**Kick-off: floor-mounted six-axis robot arm for 70 kg**

Our machine-tool customers load heavy castings and palletise boxes by hand or with hoists. They want a six-axis jointed arm that stands between two machines and serves both. We plan 300 a year.

**Load and reach**
- Payload is 70 kg including the gripper. Its centre of gravity may lie 200 mm in front of the tool flange and 150 mm off the flange's axis.
- Reach is 2,050 mm from the vertical axis to the wrist centre, with stations spread over at least 280° round the base.
- The three main axes need at least 130°/s and the three wrist axes at least 200°/s. Repeatability is ±0.1 mm.

**Room and mass**
- With the arm pointing straight ahead, nothing may stand more than 400 mm to either side of its centre plane.
- The customers' hoists allow 750 kg.

**Surroundings**
- The body stands outside the machines and needs IP40. The wrist reaches into coolant and needs IP67.
- Supply is three-phase 400 V, through a separate drive cabinet.
- The floor has four M20 anchors on a 410 mm square. Grippers fit ISO 9409-1-80-6-M8.
- Two 8 mm air lines and the gripper's signals must be available high on the arm. Our own cables may not hang where a machine door can catch them.

**Safety**
- The arm must hold its load when power fails.
- If control fails during a full-speed turn about the vertical axis, something solid must stop it.

**Cost and shop**
- The arm without cabinet should cost us no more than €20,000 to make.
- We are machine builders with our own machine shop. We can cut spur gears but can't grind their teeth, and we can't cut bevel gears. Our machining centres take pieces up to about 1 m; longer ones go on a router that bears only light cuts.

# The design

**What 70 kg asks of each joint**

The worst load centre lies 175 + 200 mm ahead of the wrist centre if I put the flange 175 mm from it, and 150 mm aside: 404 mm in all. That gives 70 × 9.81 × 0.404 = 277 N m at J4 and J5. The tilting hand itself, which I estimate at 13 kg, brings it to about 290. J6 sees 70 × 9.81 × 0.15 = 103 N m.

For the reach I put J2 150 mm ahead of J1, make the lower arm 900 mm long, and set the wrist 990 mm ahead of J3 and 150 mm above it. Stretched out, that is 150 + 900 + 1,001 = 2,051 mm. The load then hangs 2.305 m from J2 and takes 1,580 N m. I estimate the links beyond J2 at 227 kg with their centre 0.8 m out, which adds 1,780. J2 must therefore hold about 3,360 N m, and J3 about 1,250 by the same sum.

**No balancer and no second rod**

A spring balancer would relieve J2, but it adds mass, width and a wearing part. A 5.5 kW motor of 26.3 N m through a 162:1 reducer gives 26.3 × 162 × 0.85 = 3,620 N m, so J2 should hold the load alone. A parallel rod would let the J3 motor sit low. That motor weighs 14.5 kg, which at 900 mm costs J2 only 128 N m, and the rod would stop the forearm from folding back beside the arm. I leave both out.

The 400 mm limit shapes the shoulder. A J2 motor bolted to the outside of its housing, 170 mm from the centre plane, would end at 373 mm and leave only 27 mm for its cover. I sink it into the housing instead, on the J2 axis, and its cover ends at 267 mm. The lower arm stands on the left only, carried by the reducer's own bearings. The harness cover outside it reaches 353 mm, or 357 over its screw heads.

All six reducers are bought cycloidal units, because each brings its main bearings with it. Plain planetary gearheads would need separate main bearings.

**Cables through J1, and where backlash may sit**

J1 turns ±165°, so I want the harness in its middle. The reducer is hollow, with a cable pipe of 70 mm bore for a 38 mm bundle, and the motor stands beside it on a 28:100 spur pair. J1 gets the same motor as J2 although its reducer, at 1,960 N m, is the limit. One motor type fewer serves the cost aim.

The spur pair must come before the reducer. Its 0.2 mm of backlash at 125 mm radius is 1.6 mrad. Behind 34:1 that leaves 0.10 mm at full reach; after the reducer it would be 3.3 mm.

**Three wrist motors behind the elbow**

Motors at the wrist would save shafts, but they would need IP67 bodies and cables through J4, which turns ±360°. Moving two 6 kg motors a metre outward would also cost J2 118 N m. So three equal 1.3 kW motors sit in the elbow. J4 drives a hollow reducer, and two concentric shafts run through it to bevel gears in the wrist. No cable of ours passes J4.

The three wheels share one axis and 90 mm centres. With 80 and 40 teeth everywhere, the tip radii would add up to 93 mm and the J4 and J5 pinions would catch on the wheels behind them. I step the wheels 85, 80 and 75, so that each of the two passes the next wheel with 0.75 mm to spare and each motor comes out to the rear with its pinion on.

J4 and J5 give 335 N m against 290, and J6 gives 210 against 103. J5's motor must also follow J4, and J6's must follow both. Even so, no motor passes about 4,120 rpm of its 4,200.

**Iron below, aluminium above**

A kilogram at the wrist costs J2 about 19 N m, so every casting from the elbow outward is A356-T6. The forearm is weakest near the wrist, at about 82 mm outside and 68 inside. The load's 430 N m there makes 15 MPa, and about 50 when J3 pulls its peak, against some 165 at yield. Fatigue is still to be worked out.

Base, turret and lower arm are ductile iron. An aluminium lower arm of equal stiffness would need some 2.4 times the 13 mm wall and would weigh about nine-tenths as much, in a dearer metal.

At 300 a year, metal dies would not pay, and weldments would need more hours. I choose sand castings with 3 mm of stock on machined faces and 1° of draft on most pattern walls. Turret and elbow have too many hollows for a simple pattern, so they go into printed cores. The lower arm is 1,160 mm long and must go on the router. Its reducer seats are ground afterwards, and each has a shallow 40 mm recess in the middle for the wheel to run out.

Covers round the harness are 1.9 mm sheet, cut and bent. Motor covers are castings, as their shapes are deep and rounded. Shafts and cartridges are turned, and the shafts' seats are ground.

We can't grind teeth, so a quench after hobbing would leave its warp in them. All ten spur gears are 42CrMo4 bought hardened and tempered, hobbed on a ground bore. I estimate 560 MPa on their flanks at the drives' peaks, with the load raised by almost half for shocks, and this steel should last at 770. That keeps them in our shop and off the buying list. The six bevel gears are bought, ground, and set with shims.

**Loops, stops and seals**

The harness twists in free loops between clamps: ±165° on 0.7 m at J1, ±108° on 0.6 m at J2 and ±131° on 0.5 m at J3. The worst is J3 with 262° a metre, and the lines bear 360. Air and signals end on a shelf beside the elbow.

For the runaway turn, a steel pin behind the base drum meets a dog in the turret 3° past either end. With the load at the flange I estimate 600 kg m², so ½ × 600 × 3.05² = 2.8 kJ. A rigid stop would pass that shock into the castings. I let the pin's 38 mm waist bend instead: at 900 MPa it resists with 38³/6 × 900 = 8.2 kN m and should take the energy in about 20°. A bent pin comes out through a hatch in the turret. J3 has a rubber bumper at one end of its travel.

Every motor has a spring-applied brake. Each gear room has its own grease ports and lip seals, and the motors carry shaft seals so that grease stays out of the brakes.

**Putting it together**

The base is anchored first, then the J1 reducer, the turret, the J1 and J2 drives and the lower arm. The elbow is built on a bench and hung on J3. The two drive tubes go on in the open, the forearm slides over them, and the finished wrist finds their splines. Diamond pins fix the angle of each bolted joint between the links and their reducers, and the screws carry the torque. The motors come out behind four cast covers, and the encoder cells sit behind a small lid on the turret.

**Check against the brief**

- Payload: the drives should hold it, J2 most tightly, at about 3,360 of 3,620 N m on estimated masses, so the links must still be weighed, and lightened if they bring J2 above 3,620 N m. The tilting load on the reducers' main bearings must be set against their ratings.
- Reach and stations: met, 2,051 mm against 2,050 and 330° against 280.
- Speed: by its gearing the slowest main axis makes 145°/s against 130 and the slowest wrist axis 235 against 200. But lifting the full load at full reach takes 3,360 × 2.27 = 7.6 kW at 130°/s, so the 5.5 kW motor's short-time torque there must be confirmed, or the motor enlarged.
- Repeatability: to be tested. J1's spur pair alone can use half of the ±0.1 mm at full reach. The reducers' share must be added.
- Width and mass: met, 357 mm of 400 and 640 kg of 750.
- IP40 and IP67: to be tested. The body's lids have no gaskets, so IP40 is all they can give. It shuts out a 1 mm wire, which would pass the base's 8 mm drain holes, so a sintered steel disc with 0.2 mm pores is pressed into each.
- Supply, anchors, tool flange, air, signals and covered cables: met, with 400 V motors, four holes on 410 mm, six M8 on 80 mm, two 8 mm hoses, two signal sockets and covers over our loops.
- Holding without power: to be tested on each brake.
- Stop at J1: to be worked out again with the load at its full offset, a motor that still drives and the 650 MPa at which bar this thick may yield, then tested. If the pin bends too far, its waist must grow. It is spent after one hard hit.
- Cost: not costed, which must be done against the €20,000 before release. Sand castings, shared motors and home-cut gears serve it.

J2 and the other end of J3 have only software limits, so if control fails there, the arm swings on with its 70 kg and can crush someone. Before release J2 needs a yielding stop past each end, and J3 a second one and a stronger bumper, all sized for a hit at full speed and load. So far this need is missed: I have yet to work out the energy of each hit, the force that links and reducers can bear, and where the castings can take the stops. The model doesn't have these stops yet and still has the weaker bumper on J3.

Also open: the wrist axes have only software limits. J5 needs a solid stop past each end, and the harm a runaway J4 or J6 can do must be worked out. The spur gears' teeth are not case-hardened, so their wear must be tested. The customer's M6 threads in the lower arm's bare wall are only 6 mm deep, to stay out of the cable way, and need a stated load limit.

design.py (build123d, millimetres) builds the pieces and their assembly, and ends with product, the parts list, where each made piece names the folder of its shop programs. Its other words: bodies: what moves as one, the first standing still; joins: how the copies of a body hold; joints: a tree, each at 0 in the pose drawn; couples: gears, screws, belts and cables; cables: drawn only; order: each copy with the way it comes from, and how far; show: about six seconds of the product at work; stands: false if it is held, hung or bolted down; mounted: what a wall, door or bench holds; yearly: how many are made in a year; spec: the ratings, loads, sizes and flows of such a product; drives: what moves each axis; tools: tool points with their payload. Part 1 of 6:

FILE: design.py
"""Six-axis industrial robot for 70 kg, reach 2050.

Forward is -x and the lower arm lies on the left, toward -y. Castings and covers are drawn in the frame of
their link, round pieces along z.
"""

import math
from dataclasses import dataclass, replace
from functools import cache

from build123d import *


# ---------------------------------------------------------------- Axes and pose
J2_X, J2_Z = -150, 600
ARM_LENGTH, ELBOW_RISE, FOREARM_LENGTH, FLANGE_REACH = 900, 150, 990, 175
LEAN, TILT = 19, 40

WORLD = Location()
ARM = Pos(J2_X, 0, J2_Z) * Rot(0, LEAN, 0)
ELBOW = ARM * Pos(0, 0, ARM_LENGTH) * Rot(0, -LEAN, 0)
FOREARM = ELBOW * Pos(0, 0, ELBOW_RISE)
WRIST = FOREARM * Pos(-FOREARM_LENGTH, 0, 0)
HAND = WRIST * Rot(0, -TILT, 0)

# ---------------------------------------------------------------- Shop sizes
STOCK = 3  # on the machined faces of castings
DRAFT = 1  # degrees, from the parting of a pattern
LEAD = 0.5  # lead-in chamfer of bores, pilots and shaft ends
CONE = 20  # degrees, of the lead-in over which a seal's lip is pushed
MOUTH = (1, 30)  # width and angle of the lead-in by which an O-ring enters blind
PLAY = 0.04  # comes off a pilot or a shaft that slides into its bore
TIGHT = 0.01  # goes on a shaft that is pressed into its bore
PIN_HEAD = {6: 5, 10: 8, 12: 10}  # a diamond pin's head, by its shank
PIN_LAND, PIN_SUNK = 1, 0.5  # the width of the head's two lands, and how far the shank ends under the joint's face
PIN_WAIST, PIN_TIP, PIN_LEAD = 0.7, 0.8, 0.3  # in diameters: the head between its relieved sides, the shank's tip and its taper's length
PITCH = {3: 0.5, 4: 0.7, 5: 0.8, 6: 1, 8: 1.25, 10: 1.5, 12: 1.75, 16: 2, 20: 2.5}
TAP_DRILL = {3: 2.5, 4: 3.3, 5: 4.2, 6: 5, 8: 6.8, 10: 8.5, 12: 10.2, 16: 14}
CLEARANCE = {3: 3.4, 4: 4.5, 5: 5.5, 6: 6.6, 8: 9, 10: 11, 12: 13.5, 16: 17.5, 20: 22}
COUNTERBORE = {3: 6.5, 4: 8, 5: 10, 6: 11, 8: 15, 10: 18, 12: 20, 16: 26}
HEAD = {3: (5.5, 2.5), 4: (7, 3), 5: (8.5, 4), 6: (10, 5), 8: (13, 6), 10: (16, 8), 12: (18, 10)}  # across, socket
PLUG_D, PLUG_PITCH, PLUG_DEPTH, PLUG_PROUD = 8, 1, 6, 2  # grease plugs, DIN 906
ORIGIN_D, NOTCH = 10, 5  # the pin and the key by which the axes are set to their origins
DRILL_POINT = 0.3  # length of a 118 degree point, in diameters
WHITE, BLACK, STEEL, RUBBER = "#d6dadd paint", "blackened steel", "steel", "black rubber"


# ---------------------------------------------------------------- Work planes: the normal points out of the piece
def top(z, x=0, y=0):
    return Plane((x, y, z), (1, 0, 0), (0, 0, 1))


def bottom(z, x=0, y=0):
    return Plane((x, y, z), (1, 0, 0), (0, 0, -1))


def left(y, x=0, z=0):
    return Plane((x, y, z), (1, 0, 0), (0, -1, 0))


def right(y, x=0, z=0):
    return Plane((x, y, z), (1, 0, 0), (0, 1, 0))


def rear(x, y=0, z=0):
    return Plane((x, y, z), (0, 1, 0), (1, 0, 0))


def front(x, y=0, z=0):
    return Plane((x, y, z), (0, 1, 0), (-1, 0, 0))


def spun(plane, angle):
    return Plane(plane.location * Rot(0, 0, angle))


def radial(plane, radius, angle):
    """The plane that looks outward from that radius and angle on another."""
    way = spun(plane, angle).x_dir
    return Plane(plane.origin + way * radius, plane.z_dir, way)


def polar(radius, angle):
    return radius * math.cos(math.radians(angle)), radius * math.sin(math.radians(angle))


def ring(d, count, start=0):
    """Evenly spaced points on a circle of diameter d."""
    return tuple(polar(d / 2, start + 360 * k / count) for k in range(count))


def grid(us, vs):
    return tuple((u, v) for u in us for v in vs)


def flipped(points):
    """The same points as they lie on a plane that looks the other way."""
    return tuple((u, -v) for u, v in points)


def box(u0, u1, v0, v1):
    return [(u0, v0), (u1, v0), (u1, v1), (u0, v1)]


# ---------------------------------------------------------------- Sketches and plain bodies
def outline(plane, points, r=0):
    """A polygon on a plane with corners of radius r; a point may carry its own radius as a third number."""
    area = sum(a[0] * b[1] - b[0] * a[1] for a, b in zip(points, [*points[1:], points[0]]))
    points = list(points) if area > 0 else list(points)[::-1]
    face = Face(Wire.make_polygon([p[:2] for p in points]))
    for p in points:
        if radius := p[2] if len(p) > 2 else r:
            face = face.fillet_2d(radius, [min(face.vertices(), key=lambda v: math.dist((v.X, v.Y), p[:2]))])
    return plane * face


def inset(points, by):
    """The polygon with every side moved inward."""
    area = sum(a[0] * b[1] - b[0] * a[1] for a, b in zip(points, [*points[1:], points[0]]))
    moved = []
    for k, p in enumerate(points):
        before, here, after = (Vector(q[:2]) for q in (points[k - 1], p, points[(k + 1) % len(points)]))
        a, b = (Vector(0, 0, math.copysign(1, area)).cross(side.normalized()) for side in (here - before, after - here))
        corner = here + (a + b) * (by / (1 + a.dot(b)))
        moved.append((corner.X, corner.Y))
    return moved


def profile(points):
    """A half section (radius, z) to be revolved about z."""
    return outline(Plane.XZ, points)


def block(plane, points, height, r=0, edge=0, foot=0, taper=0):
    """An extruded polygon: corners r, far edge and near edge rounded, walls leaning in by taper."""
    with BuildPart() as body:
        extrude(outline(Plane.XY, points, r), height, taper=taper)
        for radius, end in ((edge, -1), (foot, 0)):
            if radius:
                fillet(body.faces().sort_by(Axis.Z)[end].edges(), radius)
    return plane * body.part


def drafted(parting, points, height=100, taper=DRAFT):
    """A prism to both sides of a parting, with its walls leaning in from there."""
    return block(parting, points, height, taper=taper) + block(reverse(parting), flipped(points), height, taper=taper)


def turned(plane, points):
    """A half section (radius, height) revolved about the plane's normal."""
    return plane * Solid.revolve(profile(points), 360, Axis.Z)


def boss(plane, d, height, edge=0, taper=0):
    return turned(plane, [(0, 0), (d / 2, 0), (d / 2 - height * math.tan(math.radians(taper)), height, edge), (0, height)])


def blend(builder, radius, *points):
    """Rounds the inside corners of a casting that pass nearest to the points."""
    for point in points:
        fillet(min(builder.edges(), key=lambda edge: (edge @ 0.5 - point).length), radius)


def cone_length(d, tip):
    return (d - tip) / 2 / math.tan(math.radians(CONE))


def stepped(outside, inside=(), start=0, lead=LEAD, cones=()):
    """Half section of a turned piece from steps (diameter, z at which it ends), with every sharp edge chamfered.
    Cones gives the z of each shoulder over which a seal's lip passes, and the diameter at which its lead-in begins."""
    def corners(steps):
        return [(d / 2, z) for (d, end), begin in zip(steps, [start, *(z for _, z in steps)]) for z in (begin, end)]

    points = corners(outside) + corners(inside or [(0, outside[-1][1])])[::-1]
    section = []
    for k, p in enumerate(points):
        before, here, after = Vector(points[k - 1]), Vector(p), Vector(points[(k + 1) % len(points)])
        a, b = here - before, after - here
        if p[1] in cones and 2 * p[0] > cones[p[1]]:
            tip, run = (cones[p[1]] / 2, p[1]), cone_length(2 * p[0], cones[p[1]])
            section += [tip, (p[0], p[1] + run)] if a.X else [(p[0], p[1] - run), tip]
        elif p[0] and a.cross(b).Z > 0 and min(a.length, b.length) > 2.2 * lead:
            section += [tuple(here - a.normalized() * lead)[:2], tuple(here + b.normalized() * lead)[:2]]
        else:
            section.append(p)
    return section


# ---------------------------------------------------------------- Machined features
@dataclass(frozen=True)
class Feature:
    name: str
    plane: Plane

    def seen_from(self, frame):
        """The feature in the coordinates of a piece that stands on the plane frame."""
        return replace(self, plane=Plane(frame.location.inverse() * self.plane.location))

    def places(self):
        return [self.plane.location * Pos(*p) for p in self.at]


@dataclass(frozen=True)
class Seat(Feature):
    """A flat face on the plane: round, or d x length with corners r. Nothing stands within inner."""

    d: float
    length: float = 0
    r: float = 25
    height: float = STOCK + 1
    inner: float = 0
    at: tuple = ((0, 0),)

    def shape(self):
        if self.length:
            return block(Plane.XY, box(-self.d / 2, self.d / 2, -self.length / 2, self.length / 2), self.height, self.r)
        return boss(Plane.XY, self.d, self.height)


@dataclass(frozen=True)
class BackFace(Feature):
    """The far side of a flange, cut with a side mill from diameter d down to inner. The plane looks away from the cutter."""

    d: float
    inner: float
    width: float = 8
    at: tuple = ((0, 0),)

    def shape(self):
        return turned(Plane.XY, box(self.inner / 2, self.d / 2, -self.width, 0))


@dataclass(frozen=True)
class Bore(Feature):
    """A bore below the plane, opened from diameter inner. A fit is finished to H7 and has a lead-in."""

    d: float
    depth: float
    inner: float = 0
    fit: bool = True
    at: tuple = ((0, 0),)

    def shape(self):
        r = self.d / 2
        mouth = [(r, -LEAD), (r + LEAD, 0)] if self.fit else [(r, 0)]
        return turned(Plane.XY, [(0, -self.depth), (r, -self.depth), *mouth, (0, 0)])


@dataclass(frozen=True)
class Mouth(Feature):
    """The lead-in of a bore that is cut from its far end."""

    d: float
    at: tuple = ((0, 0),)

    def shape(self):
        r, (width, angle) = self.d / 2, MOUTH
        depth = 2 * width / math.tan(math.radians(angle))
        return turned(Plane.XY, [(0, -depth), (r - width, -depth), (r + width, 0), (0, 0)])


@dataclass(frozen=True)
class Keyway(Feature):
    """From the plane up: a keyway on +x, whose floor lies so far from the axis."""

    width: float
    floor: float
    length: float
    at: tuple = ((0, 0),)

    def shape(self):
        return block(Plane.XY, box(0, self.floor, -self.width / 2, self.width / 2), self.length)


@dataclass(frozen=True)
class Holes(Feature):
    """Holes below the plane: "drill", "tap", "ream", or "flat" with a flat bottom. Metal may stand as high as above. Fine is the pitch of a fine thread."""

    at: tuple
    d: float
    depth: float
    kind: str = "drill"
    through: bool = False
    above: float = 0
    fine: float = 0

    @property
    def pitch(self):
        return self.fine or PITCH.get(self.d, 0)

    @property
    def drill(self):
        return {"tap": self.d - self.fine if self.fine else TAP_DRILL.get(self.d), "ream": self.d - 0.2}.get(self.kind, self.d)

    @property
    def drill_depth(self):
        return self.depth + (0 if self.through else {"tap": 2 * self.pitch, "ream": 1}.get(self.kind, 0))

    def shape(self):
        r, core = self.d / 2, self.drill / 2
        end = [(0, -self.depth), (r, -self.depth)]
        if not self.through and self.kind != "flat":
            tip = [(0, -self.drill_depth - DRILL_POINT * self.drill), (core, -self.drill_depth)]
            end = tip if self.kind == "drill" else [*tip, (core, -self.depth), (r, -self.depth)]
        return turned(Plane.XY, [*end, (r, self.above), (0, self.above)])


def machine(*features):
    """Takes the features off the piece that is being built."""
    if features:
        add([place * shape for feature in features for shape in [feature.shape()] for place in feature.places()], mode=Mode.SUBTRACT)


def reverse(plane):
    return Plane(plane.origin, plane.x_dir, -plane.z_dir)


@dataclass(frozen=True)
class Fasteners(Feature):
    at: tuple
    d: int
    length: int

    @property
    def names(self):
        return [f"{self.name}-{k + 1}" for k in range(len(self.at))]


@dataclass(frozen=True)
class Screws(Fasteners):
    """A group of socket screws whose heads bear on the plane, and which reach their thread after grip."""

    grip: float
    link: Location = WORLD
    finish: str = BLACK

    def clear(self, above=0):
        return Holes(f"{self.name} holes", self.plane, self.at, CLEARANCE[self.d], self.grip, through=True, above=above)

    def clear_from_behind(self, beyond=0):
        behind = reverse(self.plane.offset(-self.grip))
        return Holes(f"{self.name} holes", behind, flipped(self.at), CLEARANCE[self.d], self.grip + beyond, through=True)

    def sunk(self, depth):
        return Holes(f"{self.name} seats", self.plane.offset(depth), self.at, COUNTERBORE[self.d], depth, "flat")

    def tapped(self, through=0, above=0):
        depth = through or math.ceil(self.length - self.grip + 1.5 * PITCH[self.d])
        return Holes(f"{self.name} threads", self.plane.offset(-self.grip), self.at, self.d, depth, "tap", bool(through), above)

    def copies(self):
        return [self.link * place * make_screw(self.d, self.length) for place in self.places()]


@dataclass(frozen=True)
class Dowels(Fasteners):
    """Diamond pins that clock a bolted joint. The plane is the joint's face, with its origin on the pilot's axis.
    They are pressed home into the piece below it, which is reamed so deep, with their relieved sides toward the pilot and away from it.
    The head is thinner than the shank, so the piece above traps the pin and it can't walk out."""

    depth: float
    link: Location = WORLD

    @property
    def reach(self):
        """How far under the face the shank's tip meets the drill's point."""
        hole = self.below()
        return math.floor(10 * (hole.drill_depth + DRILL_POINT * (hole.drill - PIN_TIP * self.d)) + 0.01) / 10

    def below(self, kind="ream"):
        return Holes(f"{self.name} holes", self.plane, self.at, self.d, self.reach if kind == "flat" else self.depth, kind)

    def above(self, kind="ream", through=0):
        return Holes(f"{self.name} holes", reverse(self.plane), flipped(self.at), PIN_HEAD[self.d], through or math.ceil(self.length - self.reach) + 1, kind, bool(through))

    def copies(self):
        pin = make_diamond_pin(self.d, self.length, self.reach - PIN_SUNK)
        return [self.link * place * Pos(0, 0, -self.reach) * Rot(0, 0, math.degrees(math.atan2(v, u))) * pin for place, (u, v) in zip(self.places(), self.at)]


@dataclass(frozen=True)
class Ports(Feature):
    """Grease ports that lead length deep into a gear room, or blind into a way that crosses them. Each is shut by a taper plug, which wedges in the thread.
    To change the grease, the inlet's plug gives way to a nipple and the outlet's is left out."""

    at: tuple
    length: float
    link: Location = WORLD
    blind: bool = False

    def holes(self, above=0):
        thread = Holes(f"{self.name} threads", self.plane, self.at, PLUG_D, PLUG_DEPTH + 3, "tap", above=above, fine=PLUG_PITCH)
        if self.length < 2 * PLUG_D:
            return [replace(thread, depth=self.length, through=True)]
        return [thread, Holes(f"{self.name} ways", self.plane, self.at, thread.drill, self.length, through=not self.blind, above=above)]


def notch(plane, length, depth):
    """An origin notch with its floor on the plane, lying along the plane's x axis."""
    return Seat("Origin notch", plane, length, NOTCH, r=NOTCH / 2 - 0.1, height=depth)


def threads(*holes):
    """The tapped holes of a bought unit, as the product lists them."""
    return [{"male": False, "d": h.d, "pitch": h.pitch, "from": list(p.position), "to": list((p * Pos(0, 0, -h.depth)).position)} for h in holes for p in h.places()]


# ---------------------------------------------------------------- Sheet metal
@dataclass(frozen=True)
class Panel:
    """A flat face of a bent sheet, by its corners on the middle surface. It hangs on its parent by its first side."""

    corners: list
    parent: int = None


@dataclass(frozen=True)
class Bend:
    """The line on which two panels' middle surfaces meet; inward and onward lead from it into parent and child."""

    parent: int
    child: int
    start: Vector
    end: Vector
    inward: Vector
    onward: Vector
    angle: float
    setback: float


def into(face, a, b):
    """The direction that leads from the side a-b into a panel."""
    way = face.normal_at().cross(b - a).normalized()
    return way if face.is_inside((a + b) / 2 + way * 0.5, 0.01) else -way


def strip(a, b, way, width, past=0.0):
    along = (b - a).normalized() * past
    return Face(Wire.make_polygon([a - along - way, b + along - way, b + along + way * width, a - along + way * width]))


def bend_radius(t):
    """Inside a bend; plate wants more than sheet."""
    return t if t < 4 else 1.5 * t


def folds(panels, t):
    """The flat parts of the panels and the bends between them. Seams stay open by a weld's gap."""
    corners = [[Vector(p) for p in panel.corners] for panel in panels]
    whole = [Face(Wire.make_polygon(c)) for c in corners]
    flats, bends = list(whole), []
    for k, panel in enumerate(panels[1:], 1):
        a, b = corners[k][:2]
        inward, onward = into(whole[panel.parent], a, b), into(whole[k], a, b)
        angle = 180 - inward.get_angle(onward)
        setback = (bend_radius(t) + t / 2) * math.tan(math.radians(angle / 2))
        flats[panel.parent] = flats[panel.parent].cut(strip(a, b, inward, setback, 2 * t)).faces()[0]
        seams = [strip(p, q, into(whole[k], p, q), t / 2 + 0.2, 2 * t) for p, q in ((b, corners[k][2]), (corners[k][-1], a))]
        flats[k] = flats[k].cut(strip(a, b, onward, setback, 2 * t), *seams).faces()[0]
        bends.append(Bend(panel.parent, k, a, b, inward, onward, angle, setback))
    for k, bend in enumerate(bends):
        along, spans = (bend.end - bend.start).normalized(), []
        for flat, way in ((flats[bend.parent], bend.inward), (flats[bend.child], bend.onward)):
            offsets = [Vector(v) - bend.start for v in flat.vertices()]
            spans.append([p.dot(along) for p in offsets if abs(p.dot(way) - bend.setback) < 1e-4])
        bends[k] = replace(bend, start=bend.start + along * max(map(min, spans)), end=bend.start + along * min(map(max, spans)))
    return flats, bends


def bent_sheet(panels, t, holes):
    """A piece of sheet: its panels, the bends between them and its holes."""
    flats, bends = folds(panels, t)
    with BuildPart() as sheet:
        for flat in flats:
            extrude(flat, t / 2, both=True)
        for bend in bends:
            centre = (bend.onward - bend.inward * bend.onward.dot(bend.inward)).normalized()
            a, b = (p + bend.inward * bend.setback for p in (bend.start, bend.end))
            section = Face(Wire.make_polygon([a - centre * (t / 2), b - centre * (t / 2), b + centre * (t / 2), a + centre * (t / 2)]))
            add(Solid.revolve(section, bend.angle, Axis(a + centre * (bend_radius(t) + t / 2), centre.cross(bend.inward))))
        machine(*holes)
    return sheet.part


def through_sheet(screws, t, depth=0):
    """Clearance holes for screws in a sheet that lies depth under their heads."""
    return Holes(f"{screws.name} holes", screws.plane.offset(-depth), screws.at, CLEARANCE[screws.d], t, through=True)


# ---------------------------------------------------------------- Gear teeth
BACKLASH, BEVEL_BACKLASH = 0.04, 0.02  # in modules, off each wheel's teeth
SPLINE_PLAY, J4_SPLINE_PLAY = 0.02, 0.08  # comes off a shaft's teeth; the J4 input's are bought, and only drive a wheel that its pilot centres
PRESSURE_ANGLE = math.radians(20)


def flank(module, teeth, backlash=BACKLASH):
    """Points (radius, half the tooth's angle) up an involute flank."""
    pitch = module * teeth / 2
    base, root, tip = pitch * math.cos(PRESSURE_ANGLE), pitch - 1.25 * module, pitch + module
    start = max(base, root)

    def half(radius):
        slope = math.acos(base / radius)
        return (math.pi / 2 - backlash) / teeth + math.tan(PRESSURE_ANGLE) - PRESSURE_ANGLE - math.tan(slope) + slope

    return [(root, half(start))] * (root < start) + [(r, half(r)) for r in (start, (start + tip) / 2, tip)]


def toothed(module, teeth):
    """The outline of a spur wheel with a tooth on +x."""
    side, edges = flank(module, teeth), []
    for k in range(teeth):
        def at(radius, angle):
            return Vector(*polar(radius, math.degrees(angle) + 360 * k / teeth))

        up, down = [at(r, -a) for r, a in side], [at(r, a) for r, a in side[::-1]]
        edges += [Edge.make_line(*up[:2])] * (len(side) > 3) + [Edge.make_three_point_arc(*up[-3:]), Edge.make_three_point_arc(up[-1], at(side[-1][0], 0), down[0])]
        edges += [Edge.make_three_point_arc(*down[:3])] + [Edge.make_line(*down[-2:])] * (len(side) > 3)
        edges.append(Edge.make_line(down[-1], at(side[0][0], 2 * math.pi / teeth - side[0][1])))
    return Face(Wire(edges))


def meshing(line, wheel_teeth, pinion_teeth, wheel_turn=0):
    """How far a pinion is turned so that it meshes; line is the direction from the wheel to it."""
    return line + 180 + (180 + (line - wheel_turn) * wheel_teeth) % 360 / pinion_teeth


@dataclass(frozen=True)
class Spline:
    """A hobbed spline with a tooth on +x. The neck, its diameter and length, lets the hob run out."""

    module: float
    teeth: int
    neck: tuple = ()
    play: float = SPLINE_PLAY

    @property
    def tip(self):
        return self.module * (self.teeth + 2)

    @property
    def bore(self):
        return self.module * (self.teeth - 2)

    def points(self, play=0):
        """The outline of the teeth. Their short involute flanks are drawn straight."""
        m, slope = self.module, math.tan(PRESSURE_ANGLE - math.pi / 2 / self.teeth)
        side = [Vector(m * (self.teeth / 2 + rise), m * (math.pi / 4 - rise * slope) - play / 2) for rise in (-1.25, 1.2)]
        tooth = [*(Vector(p.X, -p.Y) for p in side), *side[::-1]]
        return [tuple(p.rotate(Axis.Z, 360 * k / self.teeth))[:2] for k in range(self.teeth) for p in tooth]


@dataclass(frozen=True)
class Splined(Feature):
    """From the plane up: the gaps between a shaft's teeth, or the room for those teeth in a hub."""

    spline: Spline
    length: float
    hub: bool = False
    at: tuple = ((0, 0),)

    def shape(self):
        teeth = Wire.make_polygon(self.spline.points(0 if self.hub else self.spline.play))
        return Solid.extrude(Face(teeth) if self.hub else Face(Wire.make_circle(self.spline.tip / 2 + 1), [teeth]), Vector(0, 0, self.length))


# ---------------------------------------------------------------- Bought drive units
@dataclass(frozen=True)
class Motor:
    """AC servo motor with holding brake and absolute encoder. Its mounting face is z = 0, its shaft points to +z."""

    name: str
    torque: float
    grams: int
    frame: float
    flange: float
    body: float  # the stator ends so far behind the mounting face
    brake: float  # the brake ends here
    length: float  # the encoder ends here
    encoder_d: float
    pilot: float
    circle: float
    bolt: int
    shaft: float
    reach: float  # the shaft's end
    collar: tuple  # diameter and end of the shaft's shoulder
    seal: tuple  # outside and width of the lip seal in the pilot, which keeps the grease out of the motor and its brake
    key: tuple  # width, height above the shaft
    end_screw: int
    rear_plugs: bool = False


@dataclass(frozen=True)
class Reducer:
    """Two-stage cycloidal reducer. Its output face is z = 0; the sizes after each diameter are depths behind it."""

    name: str
    ratio: float
    grams: tuple  # case, carrier, input and each main bearing
    hub: tuple  # the output flange ends
    body: tuple  # the case begins
    flange: tuple  # the case's flange begins and ends
    pilot: tuple  # the case ends
    bearing: tuple  # bore, outside and width of the two main bearings
    centre: float  # the carrier's bore
    flats: float = 0  # across the flange's flats


LARGE_MOTOR = Motor("AC servo motor 5.5 kW 400 V, 26.3 N m, to 4200 rpm, with shaft seal, 24 V brake, thermal protector and absolute encoder", 26.3, 26000, 176, 18, 122, 160, 202.5, 84, 114.3, 200, 12, 35, 69.5, (42, 38), (62, 8), (10, 3), 12)
ELBOW_MOTOR = Motor("AC servo motor 3 kW 400 V, 14.3 N m, to 4200 rpm, with shaft seal, 24 V brake, thermal protector and absolute encoder", 14.3, 14500, 130, 14, 140, 180, 218, 66, 110, 145, 8, 24, 55, (30, 25), (47, 7), (8, 3), 8)
WRIST_MOTOR = Motor("AC servo motor 1.3 kW 400 V, 4.1 N m, to 4200 rpm, with shaft seal, 24 V brake, thermal protector and absolute encoder", 4.1, 6000, 90, 12, 132, 168, 198, 46, 80, 100, 6, 16, 47.5, (20, 18), (35, 7), (5, 2), 5, True)
MOTOR_PILOT = 8  # length of each motor's pilot

J1_REDUCER = Reducer("hollow cycloidal reducer, 1960 N m, 34:1", 34, (12700, 33000, 5600, 2500), (308, 32), (300, 34), (354, 34, 61), (300, 118), (232, 280, 20), 110)
J2_REDUCER = Reducer("cycloidal reducer, 3700 N m, 162:1", 162, (9400, 25000, 570, 2200), (220, 7), (256, 8), (295, 48, 78), (250, 102), (196, 238, 20), 54)
J3_REDUCER = Reducer("cycloidal reducer, 1600 N m, 125:1", 125, (5500, 13600, 315, 1150), (170, 7), (204, 8), (238, 42, 64), (200, 90), (154, 188, 17), 40)
J4_REDUCER = Reducer("hollow cycloidal reducer with input bearings, 420 N m, 43:1", 43, (2900, 5000, 850, 550), (140, 11), (163, 12), (184, 52, 63), (156, 83), (116, 146, 15), 50)
J5_REDUCER = Reducer("cycloidal reducer with input bearings, 410 N m, 52:1", 52, (1600, 2700, 350, 280), (96, 6), (126, 7), (159, 31, 45), (130, 55), (95, 117, 11), 30)
J6_REDUCER = Reducer("cycloidal reducer with input bearings, 245 N m, 41:1", 41, (2100, 1700, 115, 200), (108, 2.5), (124, 3), (158, 34, 44), (104, 57), (74, 96, 11), 20, 132)
REDUCERS = {1: J1_REDUCER, 2: J2_REDUCER, 3: J3_REDUCER, 4: J4_REDUCER, 5: J5_REDUCER, 6: J6_REDUCER}

# ---------------------------------------------------------------- Base
FLOOR_BOLTS, ANCHOR_D, ANCHOR_HEIGHT = grid((-205, 205), (-205, 205)), 20, 64
REFERENCE, FOOT_TOP, FOOT_SEAT, BASE_FLOOR = 250, 36, 39, 6
FOOT = [(14, 140), (46, 208), (118, 252), (224, 252), (252, 224), (252, 118), (208, 46), (140, 14)]
FOOT_PAD, FOOT_PAD_TOP = [(132, 220), (132, 241), (218, 241), (241, 218), (241, 132), (220, 132)], 41  # round the floor bolt and the pin holes
DRUM_R, BASE_TOP, BASE_WALL, BASE_REAR = 184, 185, 15, 320
BASE_BOX = [(90, -142), (195, -142, 50), (238, -187, 40), (244, -245), (BASE_REAR + 2 * STOCK, -245), (BASE_REAR + 2 * STOCK, 180), (249, 180), (214, 142), (90, 142)]
DRUM_BLEND = [(82, -161, 0), (120, -141, 130), (165, -139, 0), (165, 139, 0), (120, 141, 130), (82, 161, 0)]
BOX_TOP, PEG = 192, (292, -100)
PORT = (-170, 140, 42, 146)  # the rear opening: y and z
PLATE_T = 4.76
STOP_X, STOP_SEAT, STOP_SHOULDER, STOP_TOP = 225, 194, 256, 300
STOP_D, STOP_WAIST, STOP_ROOT, STOP_FLANGE, STOP_SHANK = 28, 38, 4, (74, 8), (44, 75)
LEDGE_Z, SEAL_SEAT, SEAL_PLATE_D, SEAL_PILOT, SEAL_PLATE_T = 90, 108, 276, (236, 10), 8  # the floor of the J1 grease room
SOCKETS = ((-70, 94), (30, 94))  # power and signal
SOCKET_SIZE, AIR_INLETS = (44, 72), ((105, 74), (105, 114))

# ---------------------------------------------------------------- J1 and turret
J1_FACE = top(246)
TURRET_R, SKIRT_Z, DECK_Z, TURRET_WALL = 255, 265, 345, 13
PAD_Y, PAD_X, PAD_Z = 275, 121, (268, 338)
TRANSPORT_HOLES = grid((-100, 100), (305,))
HATCH, HATCH_LID, HATCH_Z = box(-70, 30, STOP_X - 39, STOP_X + 39), box(-86, 46, 180, 272), DECK_Z + 2  # over the stop pin when J1 stands at -92
HOUSING_R, HOUSING_LEFT, HOUSING_RIGHT, COLUMN_FRONT = 164, -48, 170, -246
MOTOR_BOX = [(48, -135), (243, -135), (243, -62), (326, -14), (326, 200), (296, 230), (78, 230), (48, 200)]
MOTOR_BOX_TOP, MOTOR_BOX_WALL, BOX_LEFT = 621, 8, -136
HORN = [(-240, 385, 0), (-288, 402, 20), (-328, 432, 10), (-276, 492, 0), (-240, 492, 0)]
J1_MODULE, CENTRE_TEETH, J1_PINION_TEETH, J1_MOTOR_ANGLE = 2.5, 100, 28, 20
J1_MOTOR_AT = polar(J1_MODULE * (CENTRE_TEETH + J1_PINION_TEETH) / 2, J1_MOTOR_ANGLE)
J1_MOTOR = top(360, *J1_MOTOR_AT)
GEAR_ROOM_D, GEAR_ROOM_TOP, CENTRE_GEAR_Z, CENTRE_GEAR_WIDTH = 262, 330, 293, 26
PIPE_D, PIPE_BORE, PIPE_BOTTOM = 80, 70, 102
COLUMN_WINDOW, COLUMN_SEAT_D = box(-139, -34, 56, 149), 36  # over the screws inside the column
COLUMN_LID = Pos(J2_X, 102.5, J2_Z) * Rot(0, -4, 0)
COLUMN_LID_ARC, COLUMN_LID_WIDTH = 60, 117

# ---------------------------------------------------------------- J2 and lower arm
OUTPUT_Y, ARM_FACE_Y, ARM_PARTING, ARM_WALL, BEAM_DRAFT = -104, -99, -194, 13, 2.5
J2_FACE, J2_MOTOR = left(OUTPUT_Y, J2_X, J2_Z), left(32, J2_X, J2_Z)
HUB_R, HUB_OUT, HUB_MOUTH, HUB_FLOOR = 147, -236, 200, -126
HEAD_R, HEAD_OUT, HEAD_MOUTH, HEAD_FLOOR = 113, -226, 164, -124
# Sections of the beam, in runs between its creases: z at the outer front, outer rear, inner rear and inner front corners;
# x of the front, the ridge and the rear; y of the outer side, the inner rear and the inner front corner.
BEAM = [
    [(0, 0, 0, 0, -142, -22, 142, -233, -102, -102), (75, 110, 100, 95, -155, -22, 130, -233, -102, -102), (147, 214, 178, 190, -160, -22, 96, -233, -102, -102)],
    [(172, 240, 218, 232, -161, -22, 86, -258, -152, -178)],
    [(280, 320, 320, 295, -167, -35, 66, -258, -152, -168), (376, 400, 420, 376, -171, -50, 50, -251, -104, -104)],
    [(423, 440, 455, 423, -170, -55, 43, -245, -104, -104), (470, 480, 490, 470, -169, -60, 37, -238, -103, -103),
     (560, 560, 560, 560, -163, -65, 29, -224, -103, -103), (660, 660, 660, 660, -151, -65, 25, -212, -103, -103),
     (745, 745, 745, 745, -141, -55, 30, -211, -103, -103), (820, 820, 820, 820, -131, -35, 60, -214, -103, -103), (890, 890, 890, 890, -118, -20, 80, -218, -103, -103),
     (962, 962, 962, 962, -103, -25, 55, -218, -103, -103)],
]
ARM_PADS = ((-53, -216, 690), (-33, -241, 501))  # centre of each tapped pad
ARM_TAPS, PAD_PITCH, SPOT_FACE = (-29, -257.5, 228), 60, 22
PAD_HOLES = grid((-PAD_PITCH / 2, PAD_PITCH / 2), (0,))
GREASE_WAYS = {2: (68, 218), 3: (48, 56.25)}  # radius and angle at which the grease passes from the arm into each reducer's output face
GREASE_WAY_Y, GREASE_WAY_D, GREASE_RING = -113, PLUG_D - PLUG_PITCH, 10
J1_ORIGIN_ANGLE, J2_ORIGIN_AT, J3_ORIGIN_AT = 292.5, polar(170, 202), (128, 0)  # each about its axis
ARM_LUGS, ARM_LUG_Y = (J2_ORIGIN_AT, (J3_ORIGIN_AT[0], ARM_LENGTH + J3_ORIGIN_AT[1])), ARM_PARTING + 30
LUG = [(-62, -58, 0), (30, 0, 17), (-62, 58, 0)]
SCOOP_Y, SCOOP_R = -143, (186, 412)  # the inner side passes the motor box between these radii

# ---------------------------------------------------------------- J3, elbow and J4
J3_FACE, J3_MOTOR = left(OUTPUT_Y), left(16)
BARREL_R, BARREL_LEFT, BARREL_RIGHT, ELBOW_WALL = 124, -40, 148, 8
ELBOW_FRONT, ELBOW_REAR, ELBOW_LEFT, ELBOW_RIGHT, ELBOW_TOP, ELBOW_BOTTOM = -170, 160, -95, 146, 341, 37
ELBOW_SIDE = [(-112, ELBOW_BOTTOM, 0), (-112, ELBOW_TOP, 10), (5, ELBOW_TOP, 50), (80, 297, 60), (ELBOW_REAR + STOCK, 297, 0), (ELBOW_REAR + STOCK, ELBOW_BOTTOM, 0)]
ELBOW_END = [(ELBOW_LEFT, ELBOW_BOTTOM), (ELBOW_RIGHT, ELBOW_BOTTOM), (ELBOW_RIGHT, 264), (69, ELBOW_TOP + 1), (ELBOW_LEFT, ELBOW_TOP + 1)]
REAR_OUTLINE = [(ELBOW_LEFT, ELBOW_BOTTOM), (ELBOW_RIGHT, ELBOW_BOTTOM), (ELBOW_RIGHT, 264), (113, 297), (ELBOW_LEFT, 297)]
CHEEK_Y, SHELF_Z, LUG_Y, LUG_Z, LUG_REAR = -183, 298, -232, (146, 168), -110
NOSE = [(8, 70), (8, 336), (-148, 336), (-148, SHELF_Z + STOCK), (CHEEK_Y, SHELF_Z + STOCK), (CHEEK_Y, LUG_Z[0] - STOCK), (-94, LUG_Z[0] - STOCK), (-94, 95), (-60, 70)]
ELBOW_PADS = ((-88, 352), (-19, 352), (138, 308))
ELBOW_BOSS = left(ELBOW_LEFT - 2, 44, 140)
CABLE_PORT, TURRET_PORT, CABLE_PORT_D = (-97, 238), (142, 424), 56
GROMMET, GROMMET_COLUMNS, GROMMET_T = box(-69, 47, -66, 54), (-55, 37), 6  # about the port
J4_FACE = front(-233)
WRIST_MODULE, WRIST_CENTRES, WHEEL_WIDTH = 1.5, 90, 12
WHEEL_TEETH = {4: 85, 5: 80, 6: 75}  # stepped, so that each motor's pinion clears the wheels that it passes on its way in
PINION_TEETH = {j: round(2 * WRIST_CENTRES / WRIST_MODULE) - teeth for j, teeth in WHEEL_TEETH.items()}
MOTOR_ANGLES = {4: 110, 5: -18, 6: 47}  # round the forearm's axis, from +y toward +z
WHEEL_X = {4: -146, 5: -128, 6: -110}  # front face of each wheel
BULKHEAD, WRIST_MOTOR_X = -96, -80
WRIST_MOTOR_AT = {j: (polar(WRIST_CENTRES, a)[0], ELBOW_RISE + polar(WRIST_CENTRES, a)[1]) for j, a in MOTOR_ANGLES.items()}
WRIST_MOTORS = {j: front(WRIST_MOTOR_X, *at) for j, at in WRIST_MOTOR_AT.items()}

# ---------------------------------------------------------------- Forearm
ROOT_R, RING_X, ROOT_X, ROOT_BACK, FOREARM_END, END_BACK = 85, -229, -248, -271, -825, -790
TUBE_R, TUBE_WALL, ROOT_PILOT, END_PILOT, END_FLATS = 51, 8, 100, 80, 118
FOREARM_PAD_Y, OVAL_PAD_X, ROUND_PAD_X = -53, -618, -414

# ---------------------------------------------------------------- Wrist
NECK_END, NECK_FLANGE = FOREARM_END + FOREARM_LENGTH, 148
NECK_HALF, TONGUE_R, TONGUE_LEFT, TONGUE_RIGHT, CARTRIDGE_D, CARTRIDGE_FLANGE = (39, 33), 40, -42, 48, 54, 6
J5_FACE, J6_FACE = left(45), front(-161)
FORK_LEFT, FORK_RIGHT, ROUND_R, CAP_Y = -44, 50, 85, 110
OVAL_R, OVAL_Y, OVAL_T, GASKET_T, GEAR_CASE_R, CASE_FLOOR = 54, -97, 5, 1, 41, -66
SIDE_TEETH = 48
SIDE_X = -WRIST_MODULE * SIDE_TEETH
SIDE_TURN = meshing(180, SIDE_TEETH, SIDE_TEETH, -TILT)
CROSS_BACK, CROSS_NOSE, CROSS_PILOT, CROSS_CIRCLE = 28, 76, 38, 48
FORK_BEARING_Y, FORK_FLOAT = -52, 0.5  # the J5 reducer alone holds the fork along y: the bearing's outer ring stays so far off its shoulder
BEVEL_MODULE, LARGE_BEVEL, SMALL_BEVEL = 2, (24, 8), (17, 8)  # teeth and face width; J6's peak of 14.6 N m gives 1080 MPa on the small ones' flanks
SHIM_T = 0.5  # behind each bevel gear, chosen in steps of 0.05 for a backlash of 0.08
INNER_D, OUTER_D, JOURNAL_D = 12, 25, 35  # the J6 shafts, the J5 shafts and their seals
HUB_BORE = INNER_D - 0.02  # P7: the spur wheels on the J6 shafts are pressed on for good, and hold 60 N m without their keys
KEY_WIDTH, KEY_LENGTH, KEY_IN_SHAFT, KEY_IN_HUB = 4, 12, 2.5, 1.8  # DIN 6885
J4_SPLINE, WHEEL_SPLINE, GEAR_SPLINE = Spline(0.7, 62, play=J4_SPLINE_PLAY), Spline(0.8, 28, (20.2, 9.5)), Spline(0.8, 29)  # the J4 wheel, the J5 wheel and the driven bevel gear
J5_SPLINE, J6_SPLINE = Spline(1, 31, (28.3, 12)), Spline(0.5, 21, (9.2, 8))  # the tubes; 11 MPa on the flanks at most
FLANGE_D, FLANGE_T, FLANGE_CIRCLE, FLANGE_RECESS = 100, 14, 80, (50, 6)  # ISO 9409-1-80-6-M8
FLANGE_SPIGOT, FLANGE_GAP, FLANGE_SUNK = (44, 8), 0.2, 6.5  # the spigot only centres; the screws stand outside it, on the face that bears

# ---------------------------------------------------------------- Covers
COVER_T, SHELF_T, BRACKET_T = 1.9, 3.42, 6.35
SHOULDER_Y, SHOULDER_RIM, SHOULDER_BOSS_Z = -352.8, -244, 362
ELBOW_COVER_Y, ELBOW_COVER_RIM = -310, -233
J2_COVER_Y, J3_COVER_Y, REAR_COVER_X, LID_FLANGE, LID_WALL = 266.6, 295, 240, 10, 5
LID_GRIP = 8  # what the spot faces leave of a cast cover's flange under its screws
BATTERY_LID, DUCT_TOP, COVER_BOTTOM = (118, 232, 498, 615), 489, 358
BOARD, BOARD_AT, BOARD_SOCKET, STANDOFF = (72, 76, 1.6), (175, 556.5), (0, 32), 10
CELL_ROWS, CELL_PLUS_X, HOLDER_PEGS, PEG_HOLE = (18, 0, -18), -24, ((2.75, 6), (49.23, -6)), 2.64  # AA holders
AIR_OUTLETS, HAND_SOCKETS, SHELF_REAR, PANEL_THREAD = ((-135, -220), (-80, -220)), ((-219, 272), (-219, 244)), -57, 12
BUMPER, BUMPER_HEIGHT, BUMPER_SKIN, BUMPER_PLATE_T, BUMPER_SUNK = box(-171, -129, -232, -132), 22, 2, 6.35, 7.5

# ---------------------------------------------------------------- The harness' lines, its clamps and earth points
POWER, SIGNAL, HOSE, EARTH = "orange rubber", "green rubber", "blue plastic", "yellow plastic"
BASE_BUNDLE, TURRET_BUNDLE, ARM_BUNDLE, J2_BUNDLE = 38, 35, 30, 18  # across the packed lines
LINES = {  # diameter, finish, and the line's place in the base's, the turret's and the arm's bundle
    "J1 power": (12, POWER, (-8.5, 10), (-7.5, 8.5)),
    "J1 encoder": (6, SIGNAL, (13.5, -8.5), (13.5, -4.5)),
    "J2 power": (12, POWER, (13, 0.5)),
    "J2 encoder": (6, SIGNAL, (-15.5, -5)),
    "J3 power": (9, POWER, (-2.5, -5.5), (-0.5, -4), (-3.5, -3)),
    "J3 encoder": (6, SIGNAL, (-9.5, -13), (-8.5, -12), (-6, -10.5)),
    "J4 power": (9, POWER, (6.5, -11.5), (7.5, -8.5), (9, -5.5)),
    "J4 encoder": (6, SIGNAL, (-15.5, 3), (-14, 2.5), (-9, 8)),
    "J5 power": (9, POWER, (-2, -14.5), (-0.5, -13), (1.5, -10.5)),
    "J5 encoder": (6, SIGNAL, (4, 2), (6, 0), (4.5, 0.5)),
    "J6 power": (9, POWER, (7, 9), (7.5, 7), (7.5, 7.5)),
    "J6 encoder": (6, SIGNAL, (5, -4), (12, 1), (12, 1.5)),
    "air 1": (8, HOSE, (0.5, 14.5), (1, 13.5), (-2.5, 10.5)),
    "air 2": (8, HOSE, (-9, 0), (-8.5, -1.5), (-11, 1)),
    "hand 1": (6, RUBBER, (-9.5, -7), (-12.5, -7.5), (-10.5, -6)),
    "hand 2": (6, RUBBER, (-1.5, 4), (0.5, 3.5), (-0.5, 4)),
    "battery": (4, RUBBER, (14, 8.5), (14, 6)),
    "arm earth": (4, EARTH, (6.5, 15.5), (7, 13.5), (3, 12.5)),
}
GROMMET_SPREAD, GROMMET_SLIT = 1.4, 0.3  # the lines part by this factor, each to a hole of its own
TURRET_GROMMET = {name: Vector(line[4]) * GROMMET_SPREAD for name, line in LINES.items() if len(line) > 4}
ELBOW_GROMMET = {name: Vector(at.X, -at.Y).rotate(Axis.Z, 100) for name, at in TURRET_GROMMET.items() if name.startswith("J")}
CLAMP_BAND, CLAMP_WIDTH, CLAMP_TAB, CLAMP_POST, LUG_T = 2, 15, 12, 30, 1
INNER_FLOOR, TURRET_CLAMP_AT, TURRET_CLAMP_Z = BASE_FLOOR + BASE_WALL, (71, -100), 396

# ---------------------------------------------------------------- Screws: class 12.9, set in thread locker
# In and on the A356-T6 castings they are tightened to half of that class: M5 to 5.5, M6 to 10 and M8 to 25 N m.
J1_CIRCLE = ring(332, 24)
J1_CASE = Screws("J1 case screw", top(BASE_TOP + 27), J1_CIRCLE[:19] + J1_CIRCLE[21:], 12, 45, 27, finish=WHITE)
J1_ORIGIN = Screws("Origin block screw", J1_CASE.plane.offset(15), J1_CIRCLE[19:21], 12, 60, 42, finish=WHITE)
J1_OUTER = Screws("J1 deck screw", top(DECK_Z), tuple(polar(141, a) for a in (210, 225, 240, 255, 270, 285, 315, 330)), 12, 120, 99, finish=WHITE)
J1_INNER = Screws("J1 column screw", top(DECK_Z), tuple(polar(141, a) for a in (112, 124, 136, 148)), 12, 120, 99)
J1_SUNK = Screws("J1 pad screw", top(DECK_Z), tuple(polar(141, a) for a in (341, 352, 48)), 12, 120, 99)
STOP_SCREWS = Screws("Stop screw", top(STOP_SEAT + STOP_FLANGE[1], STOP_X), ring(60, 4, 45), 8, 20, STOP_FLANGE[1])
HATCH_SCREWS = Screws("Hatch screw", top(HATCH_Z + COVER_T), grid((-78, 38), (STOP_X - 30, STOP_X + 30)), 5, 10, COVER_T, finish=WHITE)
SEAL_SCREWS = Screws("Seal plate screw", top(SEAL_SEAT + SEAL_PLATE_T), ring(256, 8, 22.5), 6, 16, SEAL_PLATE_T)
PLATE_SCREWS = Screws("Connector plate screw", rear(BASE_REAR + PLATE_T), grid((-185, -75, 40, 155), (27, 160)), 5, 12, PLATE_T)
SOCKET_SCREWS = Screws("Socket screw", PLATE_SCREWS.plane.offset(5), tuple((y + u, z + v) for y, z in SOCKETS for u, v in grid((-28, 28), (-32, 32))), 4, 10, 5)
PIPE_SCREWS = Screws("Pipe screw", bottom(GEAR_ROOM_TOP - 6), ring(100, 4, 45), 5, 12, 6)
CENTRE_SCREWS = Screws("Centre gear screw", top(CENTRE_GEAR_Z + 16), ring(128, 6), 8, 25, 16)
J1_LID = Screws("Motor lid screw", top(MOTOR_BOX_TOP + LID_GRIP), ((60, -123), (231, -123), (314, -5), (314, 195), (200, 219), (60, 195)), 6, 16, LID_GRIP, finish=WHITE)
BATTERY_SCREWS = Screws("Battery lid screw", left(BOX_LEFT - COVER_T), grid((126, 224), (506, 556.5, 607)), 4, 8, COVER_T, finish=WHITE)
DUCT_SCREWS = Screws("Duct screw", left(BOX_LEFT - COVER_T), ((80, 503), (102, 503), (230, 462), (230, 410)), 4, 8, COVER_T, finish=WHITE)
SHOULDER_FOOT = Screws("Shoulder bracket screw", top(SHOULDER_BOSS_Z + BRACKET_T), ((10, -252), (46, -252)), 8, 16, BRACKET_T)
SHOULDER_FACE = Screws("Shoulder cover screw", left(SHOULDER_Y, 28, 426), ring(56, 4), 4, 8, COVER_T)
SHOULDER_TAB = Screws("Shoulder tab screw", left(SHOULDER_RIM - COVER_T / 2), ((-107, 385), (-89, 367)), 6, 12, COVER_T)
J2_CASE = Screws("J2 case screw", J2_FACE.offset(-J2_REDUCER.flange[1]), ring(276, 24, 7.5), 12, 50, 30, finish=WHITE)
J2_OUTPUT = Screws("J2 output screw", left(HUB_FLOOR), ring(170, 18, 8), 12, 40, OUTPUT_Y - HUB_FLOOR, ARM)
J2_LID = Screws("J2 cover screw", right(HOUSING_RIGHT + LID_GRIP, J2_X, J2_Z), ring(312, 6), 5, 16, LID_GRIP, finish=WHITE)
COLUMN_SCREWS = [
    Screws(f"Column lid {side} screw", Plane(COLUMN_LID * Rot(0, angle, 0) * Pos(0, 0, HOUSING_R + COVER_T)), grid((0,), (-38, 38)), 4, 8, COVER_T, finish=WHITE)
    for side, angle in (("front", 4), ("rear", COLUMN_LID_ARC - 4))
]
J3_CASE = Screws("J3 case screw", J3_FACE.offset(-J3_REDUCER.flange[1]), ring(221, 16, 11.25), 10, 40, 22, ELBOW, WHITE)
J3_OUTPUT = Screws("J3 output screw", left(HEAD_FLOOR, 0, ARM_LENGTH), ring(134, 16), 10, 35, OUTPUT_Y - HEAD_FLOOR, ARM)
J3_LID = Screws("J3 cover screw", right(BARREL_RIGHT + LID_GRIP), ring(234, 6, 30), 5, 16, LID_GRIP, ELBOW, WHITE)
REAR_LID = Screws("Rear cover screw", rear(ELBOW_REAR + LID_GRIP), ((-86, 46), (25, 46), (137, 46), (-86, 150), (137, 190), (137, 259), (60, 288), (-86, 288)), 5, 16, LID_GRIP, ELBOW, WHITE)
SHELF_SCREWS = Screws("Shelf screw", top(SHELF_Z + SHELF_T), ((-140, -168), (-85, -168)), 6, 12, SHELF_T, ELBOW)
ELBOW_FOOT = Screws("Elbow bracket screw", rear(LUG_REAR + BRACKET_T), ((-203, 157), (-222, 157)), 6, 16, BRACKET_T, ELBOW)
ELBOW_FACE = Screws("Elbow cover screw", left(ELBOW_COVER_Y), ((-88, 143), (-75, 119), (-45, 167), (-32, 143)), 6, 8, COVER_T, ELBOW)
BUMPER_SCREWS = Screws("Bumper screw", top(LUG_Z[1] - BUMPER_SUNK), grid((-159, -141), (-208,)), 6, 20, LUG_Z[1] - LUG_Z[0] - BUMPER_SUNK, ELBOW)
GROMMET_SCREWS = Screws("Grommet screw", left(CHEEK_Y - GROMMET_T, *CABLE_PORT), grid(GROMMET_COLUMNS, (-48, -3, 42)), 4, 12, GROMMET_T, ELBOW)
PORT_SCREWS = Screws("Turret grommet screw", left(BOX_LEFT - GROMMET_T, *TURRET_PORT), grid(GROMMET_COLUMNS, (-48, 42)), 4, 12, GROMMET_T)
J4_CASE = Screws("J4 case screw", J4_FACE.offset(-J4_REDUCER.flange[1]), ring(174, 16, 11.25), 6, 20, 11, FOREARM, WHITE)
J4_OUTPUT = Screws("J4 output screw", front(ROOT_X - 5), ring(78, 10), 8, 35, 20, FOREARM)
ROOT_SCREWS = Screws("Forearm screw", front(ROOT_BACK), ring(152, 16, 11.25), 8, 40, ROOT_X - ROOT_BACK, FOREARM, WHITE)
NECK_SCREWS = Screws("Wrist screw", front(NECK_FLANGE), ring(105, 4, 32) + ring(105, 4, 58), 8, 35, NECK_END - NECK_FLANGE, WRIST, WHITE)
CARTRIDGE_SCREWS = Screws("Wrist cartridge screw", rear(NECK_END + CARTRIDGE_FLANGE), ring(66, 4, 45), 5, 16, CARTRIDGE_FLANGE, WRIST)
J5_OUTPUT = Screws("J5 output screw", right(94), ring(78, 12, 15), 8, 65, 49, WRIST)
J5_CASE = Screws("J5 case screw", right(99), ring(146, 12, 15), 6, 35, 23, HAND, WHITE)
SPIGOT_SCREWS = Screws("Spigot screw", left(-64), ring(CROSS_CIRCLE, 4, 45), 5, 30, 22, WRIST)
SIDE_SCREWS = Screws("Cartridge screw", left(CASE_FLOOR - 5, SIDE_X), ring(CROSS_CIRCLE, 4, 45 + SIDE_TURN), 5, 12, 5, HAND)
OVAL_RIM = tuple((x + u, v) for x, angles in ((0, (-90, -45, 0, 45, 90)), (SIDE_X, (90, 135, 180, 225, 270))) for u, v in (polar(47, a) for a in angles)) + grid((SIDE_X / 2,), (-47, 47))
OVAL_SCREWS = Screws("Oval cover screw", left(OVAL_Y - GASKET_T - 2), OVAL_RIM, 3, 10, GASKET_T + 2, HAND, WHITE)

J6_CASE = Screws("J6 case screw", J6_FACE.offset(-J6_REDUCER.flange[1]), ring(142, 4, 34) + ring(142, 4, 56), 6, 25, 10, HAND, WHITE)
FLANGE_SCREWS = Screws("Flange screw", front(FLANGE_SUNK - FLANGE_REACH), ring(64, 12, 15), 6, 20, FLANGE_T - FLANGE_SUNK, HAND)  # 15 kN each: their friction holds 690 N m
BASE_CLAMP = Screws("Base clamp screw", top(INNER_FLOOR + CLAMP_BAND), ((20, -55),), 6, 12, CLAMP_BAND)
BASE_EARTH = Screws("Base earth screw", top(INNER_FLOOR + LUG_T), ((80, 40),), 6, 10, LUG_T, finish=STEEL)
TURRET_CLAMP = Screws("Turret clamp screw", top(TURRET_CLAMP_Z + CLAMP_BAND), (TURRET_CLAMP_AT,), 6, 12, CLAMP_BAND)
COLUMN_CLAMP = Screws("Column clamp screw", top(DECK_Z + CLAMP_POST + CLAMP_BAND), ((-50, 88),), 6, 40, CLAMP_POST + CLAMP_BAND)
J2_CLAMP = Screws("J2 clamp screw", left(HUB_FLOOR - CLAMP_POST - CLAMP_BAND), ((19, 58),), 6, 40, CLAMP_POST + CLAMP_BAND, ARM)
J3_CLAMP = replace(J2_CLAMP, name="J3 clamp screw", plane=left(HEAD_FLOOR - CLAMP_POST - CLAMP_BAND, 0, ARM_LENGTH), at=((19, -42),))
ELBOW_CLAMP = Screws("Elbow clamp screw", rear(LUG_REAR + BRACKET_T + CLAMP_BAND), ((-241, 172),), 6, 8, CLAMP_BAND, ELBOW)
ARM_EARTH = replace(BASE_EARTH, name="Arm earth screw", plane=left(HUB_FLOOR - LUG_T), at=((50, -20),), link=ARM)


def motor_screws(name, motor, face, length, link):
    return Screws(name, reverse(face.offset(-motor.flange)), ring(motor.circle, 4, 45), motor.bolt, length, motor.flange, link)


MOTORS = {  # each motor, its link, and its mounting face, turned so that the plugs look the right way
    1: (LARGE_MOTOR, WORLD, bottom(J1_MOTOR.origin.Z, *J1_MOTOR_AT)),
    2: (LARGE_MOTOR, WORLD, spun(J2_MOTOR, 180)),
    3: (ELBOW_MOTOR, ELBOW, spun(J3_MOTOR, -60)),
    4: (WRIST_MOTOR, ELBOW, WRIST_MOTORS[4]),
    5: (WRIST_MOTOR, ELBOW, spun(WRIST_MOTORS[5], 90)),
    6: (WRIST_MOTOR, ELBOW, WRIST_MOTORS[6]),
}
MOTOR_SCREWS = {j: motor_screws(f"J{j} motor screw", motor, face, {12: 35, 8: 30, 6: 20}[motor.bolt], link) for j, (motor, link, face) in MOTORS.items()}


def arm_inlet(j, z, surface):
    """Leads from a hub's rim, between two output screws, to the way into the reducer."""
    radius, angle = GREASE_WAYS[j]
    return Ports(f"J{j} grease inlet", radial(left(GREASE_WAY_Y, 0, z), surface, angle), ((0, 0),), surface - radius + 2, ARM, blind=True)


# Each gear room has a way in and a way out. At J2 and J3 the grease enters at the output face and leaves behind the reducer
GREASE_PORTS = {
    "J1 in": Ports("J1 grease inlet", top(DECK_Z + 2), ((-72, -84),), DECK_Z - GEAR_ROOM_TOP + STOCK + 3),
    "J1 out": Ports("J1 grease outlet", right(DRUM_R - 3), flipped(((0, SEAL_SEAT + 13),)), 40),
    "J2 in": arm_inlet(2, 0, HUB_R - 2),
    "J2 out": Ports("J2 grease outlet", radial(left(2, J2_X, J2_Z), HOUSING_R, 45), ((0, 0),), 44, blind=True),
    "J3 in": arm_inlet(3, ARM_LENGTH, HEAD_R - 2),
    "J3 out": Ports("J3 grease outlet", radial(left(BARREL_LEFT + 30), BARREL_R, 292.5), ((0, 0),), 29, ELBOW, blind=True),
    "J4 in": Ports("J4 grease inlet", Plane((-160, 0, 42), (0, 1, 0), Vector(-1, 0, 0).rotate(Axis.Y, -40)), ((0, 0),), 56, ELBOW),
    "J4 out": Ports("J4 grease outlet", front(ELBOW_FRONT + 1, -62, 240), ((0, 0),), 25, ELBOW),
    "bevels in": Ports("Bevel grease inlet", bottom(-TONGUE_R), ((0, 0),), 12, WRIST),
    "bevels out": Ports("Bevel grease outlet", top(TONGUE_R), ((0, 0),), 12, WRIST),
    "J5": Ports("J5 grease port", right(CAP_Y), ((0, 0), (52, 0)), LID_WALL + 1, HAND),
    "oval in": Ports("Oval grease inlet", bottom(-OVAL_R - 1, SIDE_X, -78), ((0, 0),), 14.5, HAND),
    "oval out": Ports("Oval grease outlet", rear(OVAL_R + 1, -78), ((0, 0),), 14.5, HAND),
    "J6 in": Ports("J6 grease inlet", radial(rear(-102), 83, 225), ((0, 0),), 52, HAND),
    "J6 out": Ports("J6 grease outlet", right(72), ((-96, 0),), 46, HAND),
}


def port_holes(*ports, above=0):
    return [holes for name in ports for holes in GREASE_PORTS[name].holes(above)]


BOARD_SCREWS = Screws("Board screw", right(BOX_LEFT - COVER_T + STANDOFF + BOARD[2], *BOARD_AT), grid((-31, 31), (-33, 33)), 3, 6, BOARD[2])

# ---------------------------------------------------------------- Dowels: each joint is centred by its pilot and goes together at one angle only; its screws carry the torque
LARGE_PIN, SMALL_PIN = (10, 26, 13), (6, 16, 8)
J2_FLANGE_Y, J5_FLANGE_Y, J6_SEAT = OUTPUT_Y + J2_REDUCER.flange[2], J5_FACE.origin.Y + J5_REDUCER.flange[1], J6_FACE.offset(-J6_REDUCER.flange[2])
CASE_DOWELS = {
    1: Dowels("J1 case dowel", top(BASE_TOP), (polar(166, J1_ORIGIN_ANGLE),), 12, 48, 13),  # it stands on through the case into the origin block
    2: Dowels("J2 case dowel", left(J2_FLANGE_Y, J2_X, J2_Z), ((138, 0),), *LARGE_PIN),
    3: Dowels("J3 case dowel", left(BARREL_LEFT), ((110.5, 0),), *LARGE_PIN, ELBOW),
    4: Dowels("J4 case dowel", front(ELBOW_FRONT, 0, ELBOW_RISE), ((-87, 0),), *SMALL_PIN, ELBOW),
    5: Dowels("J5 case dowel", right(J5_FLANGE_Y), ((-73, 0),), *SMALL_PIN, HAND),
    6: Dowels("J6 case dowel", J6_SEAT, (polar(71, 45),), *SMALL_PIN, HAND),
}
OUTPUT_DOWELS = {
    1: Dowels("J1 output dowel", reverse(J1_FACE), ((-141, 0),), *LARGE_PIN),  # pressed into the turret, as the carrier's flange overhangs its seal here
    2: Dowels("J2 output dowel", left(OUTPUT_Y), ((-60, 0),), *LARGE_PIN, ARM),
    3: Dowels("J3 output dowel", left(OUTPUT_Y, 0, ARM_LENGTH), ((-45, 0),), *LARGE_PIN, ARM),
    4: Dowels("J4 output dowel", J4_FACE, ((0, 55),), *SMALL_PIN, FOREARM),
    5: Dowels("J5 output dowel", reverse(J5_FACE), ((0, 39),), *SMALL_PIN, WRIST),
    6: Dowels("Flange dowel", J6_FACE.offset(-FLANGE_SPIGOT[1] - FLANGE_GAP), (polar(17, 60), polar(17, -60)), *SMALL_PIN, HAND),
}
ROOT_DOWEL = Dowels("Forearm dowel", front(ROOT_X), ((-76, 0),), *SMALL_PIN, FOREARM)
NECK_DOWEL = Dowels("Wrist dowel", rear(NECK_END), ((0, 50),), *SMALL_PIN, WRIST)


# ================================================================ Base
PILOT_FLOOR, SEAL_RECESS = J1_FACE.origin.Z - J1_REDUCER.pilot[1] - 2, SEAL_PLATE_D + 8
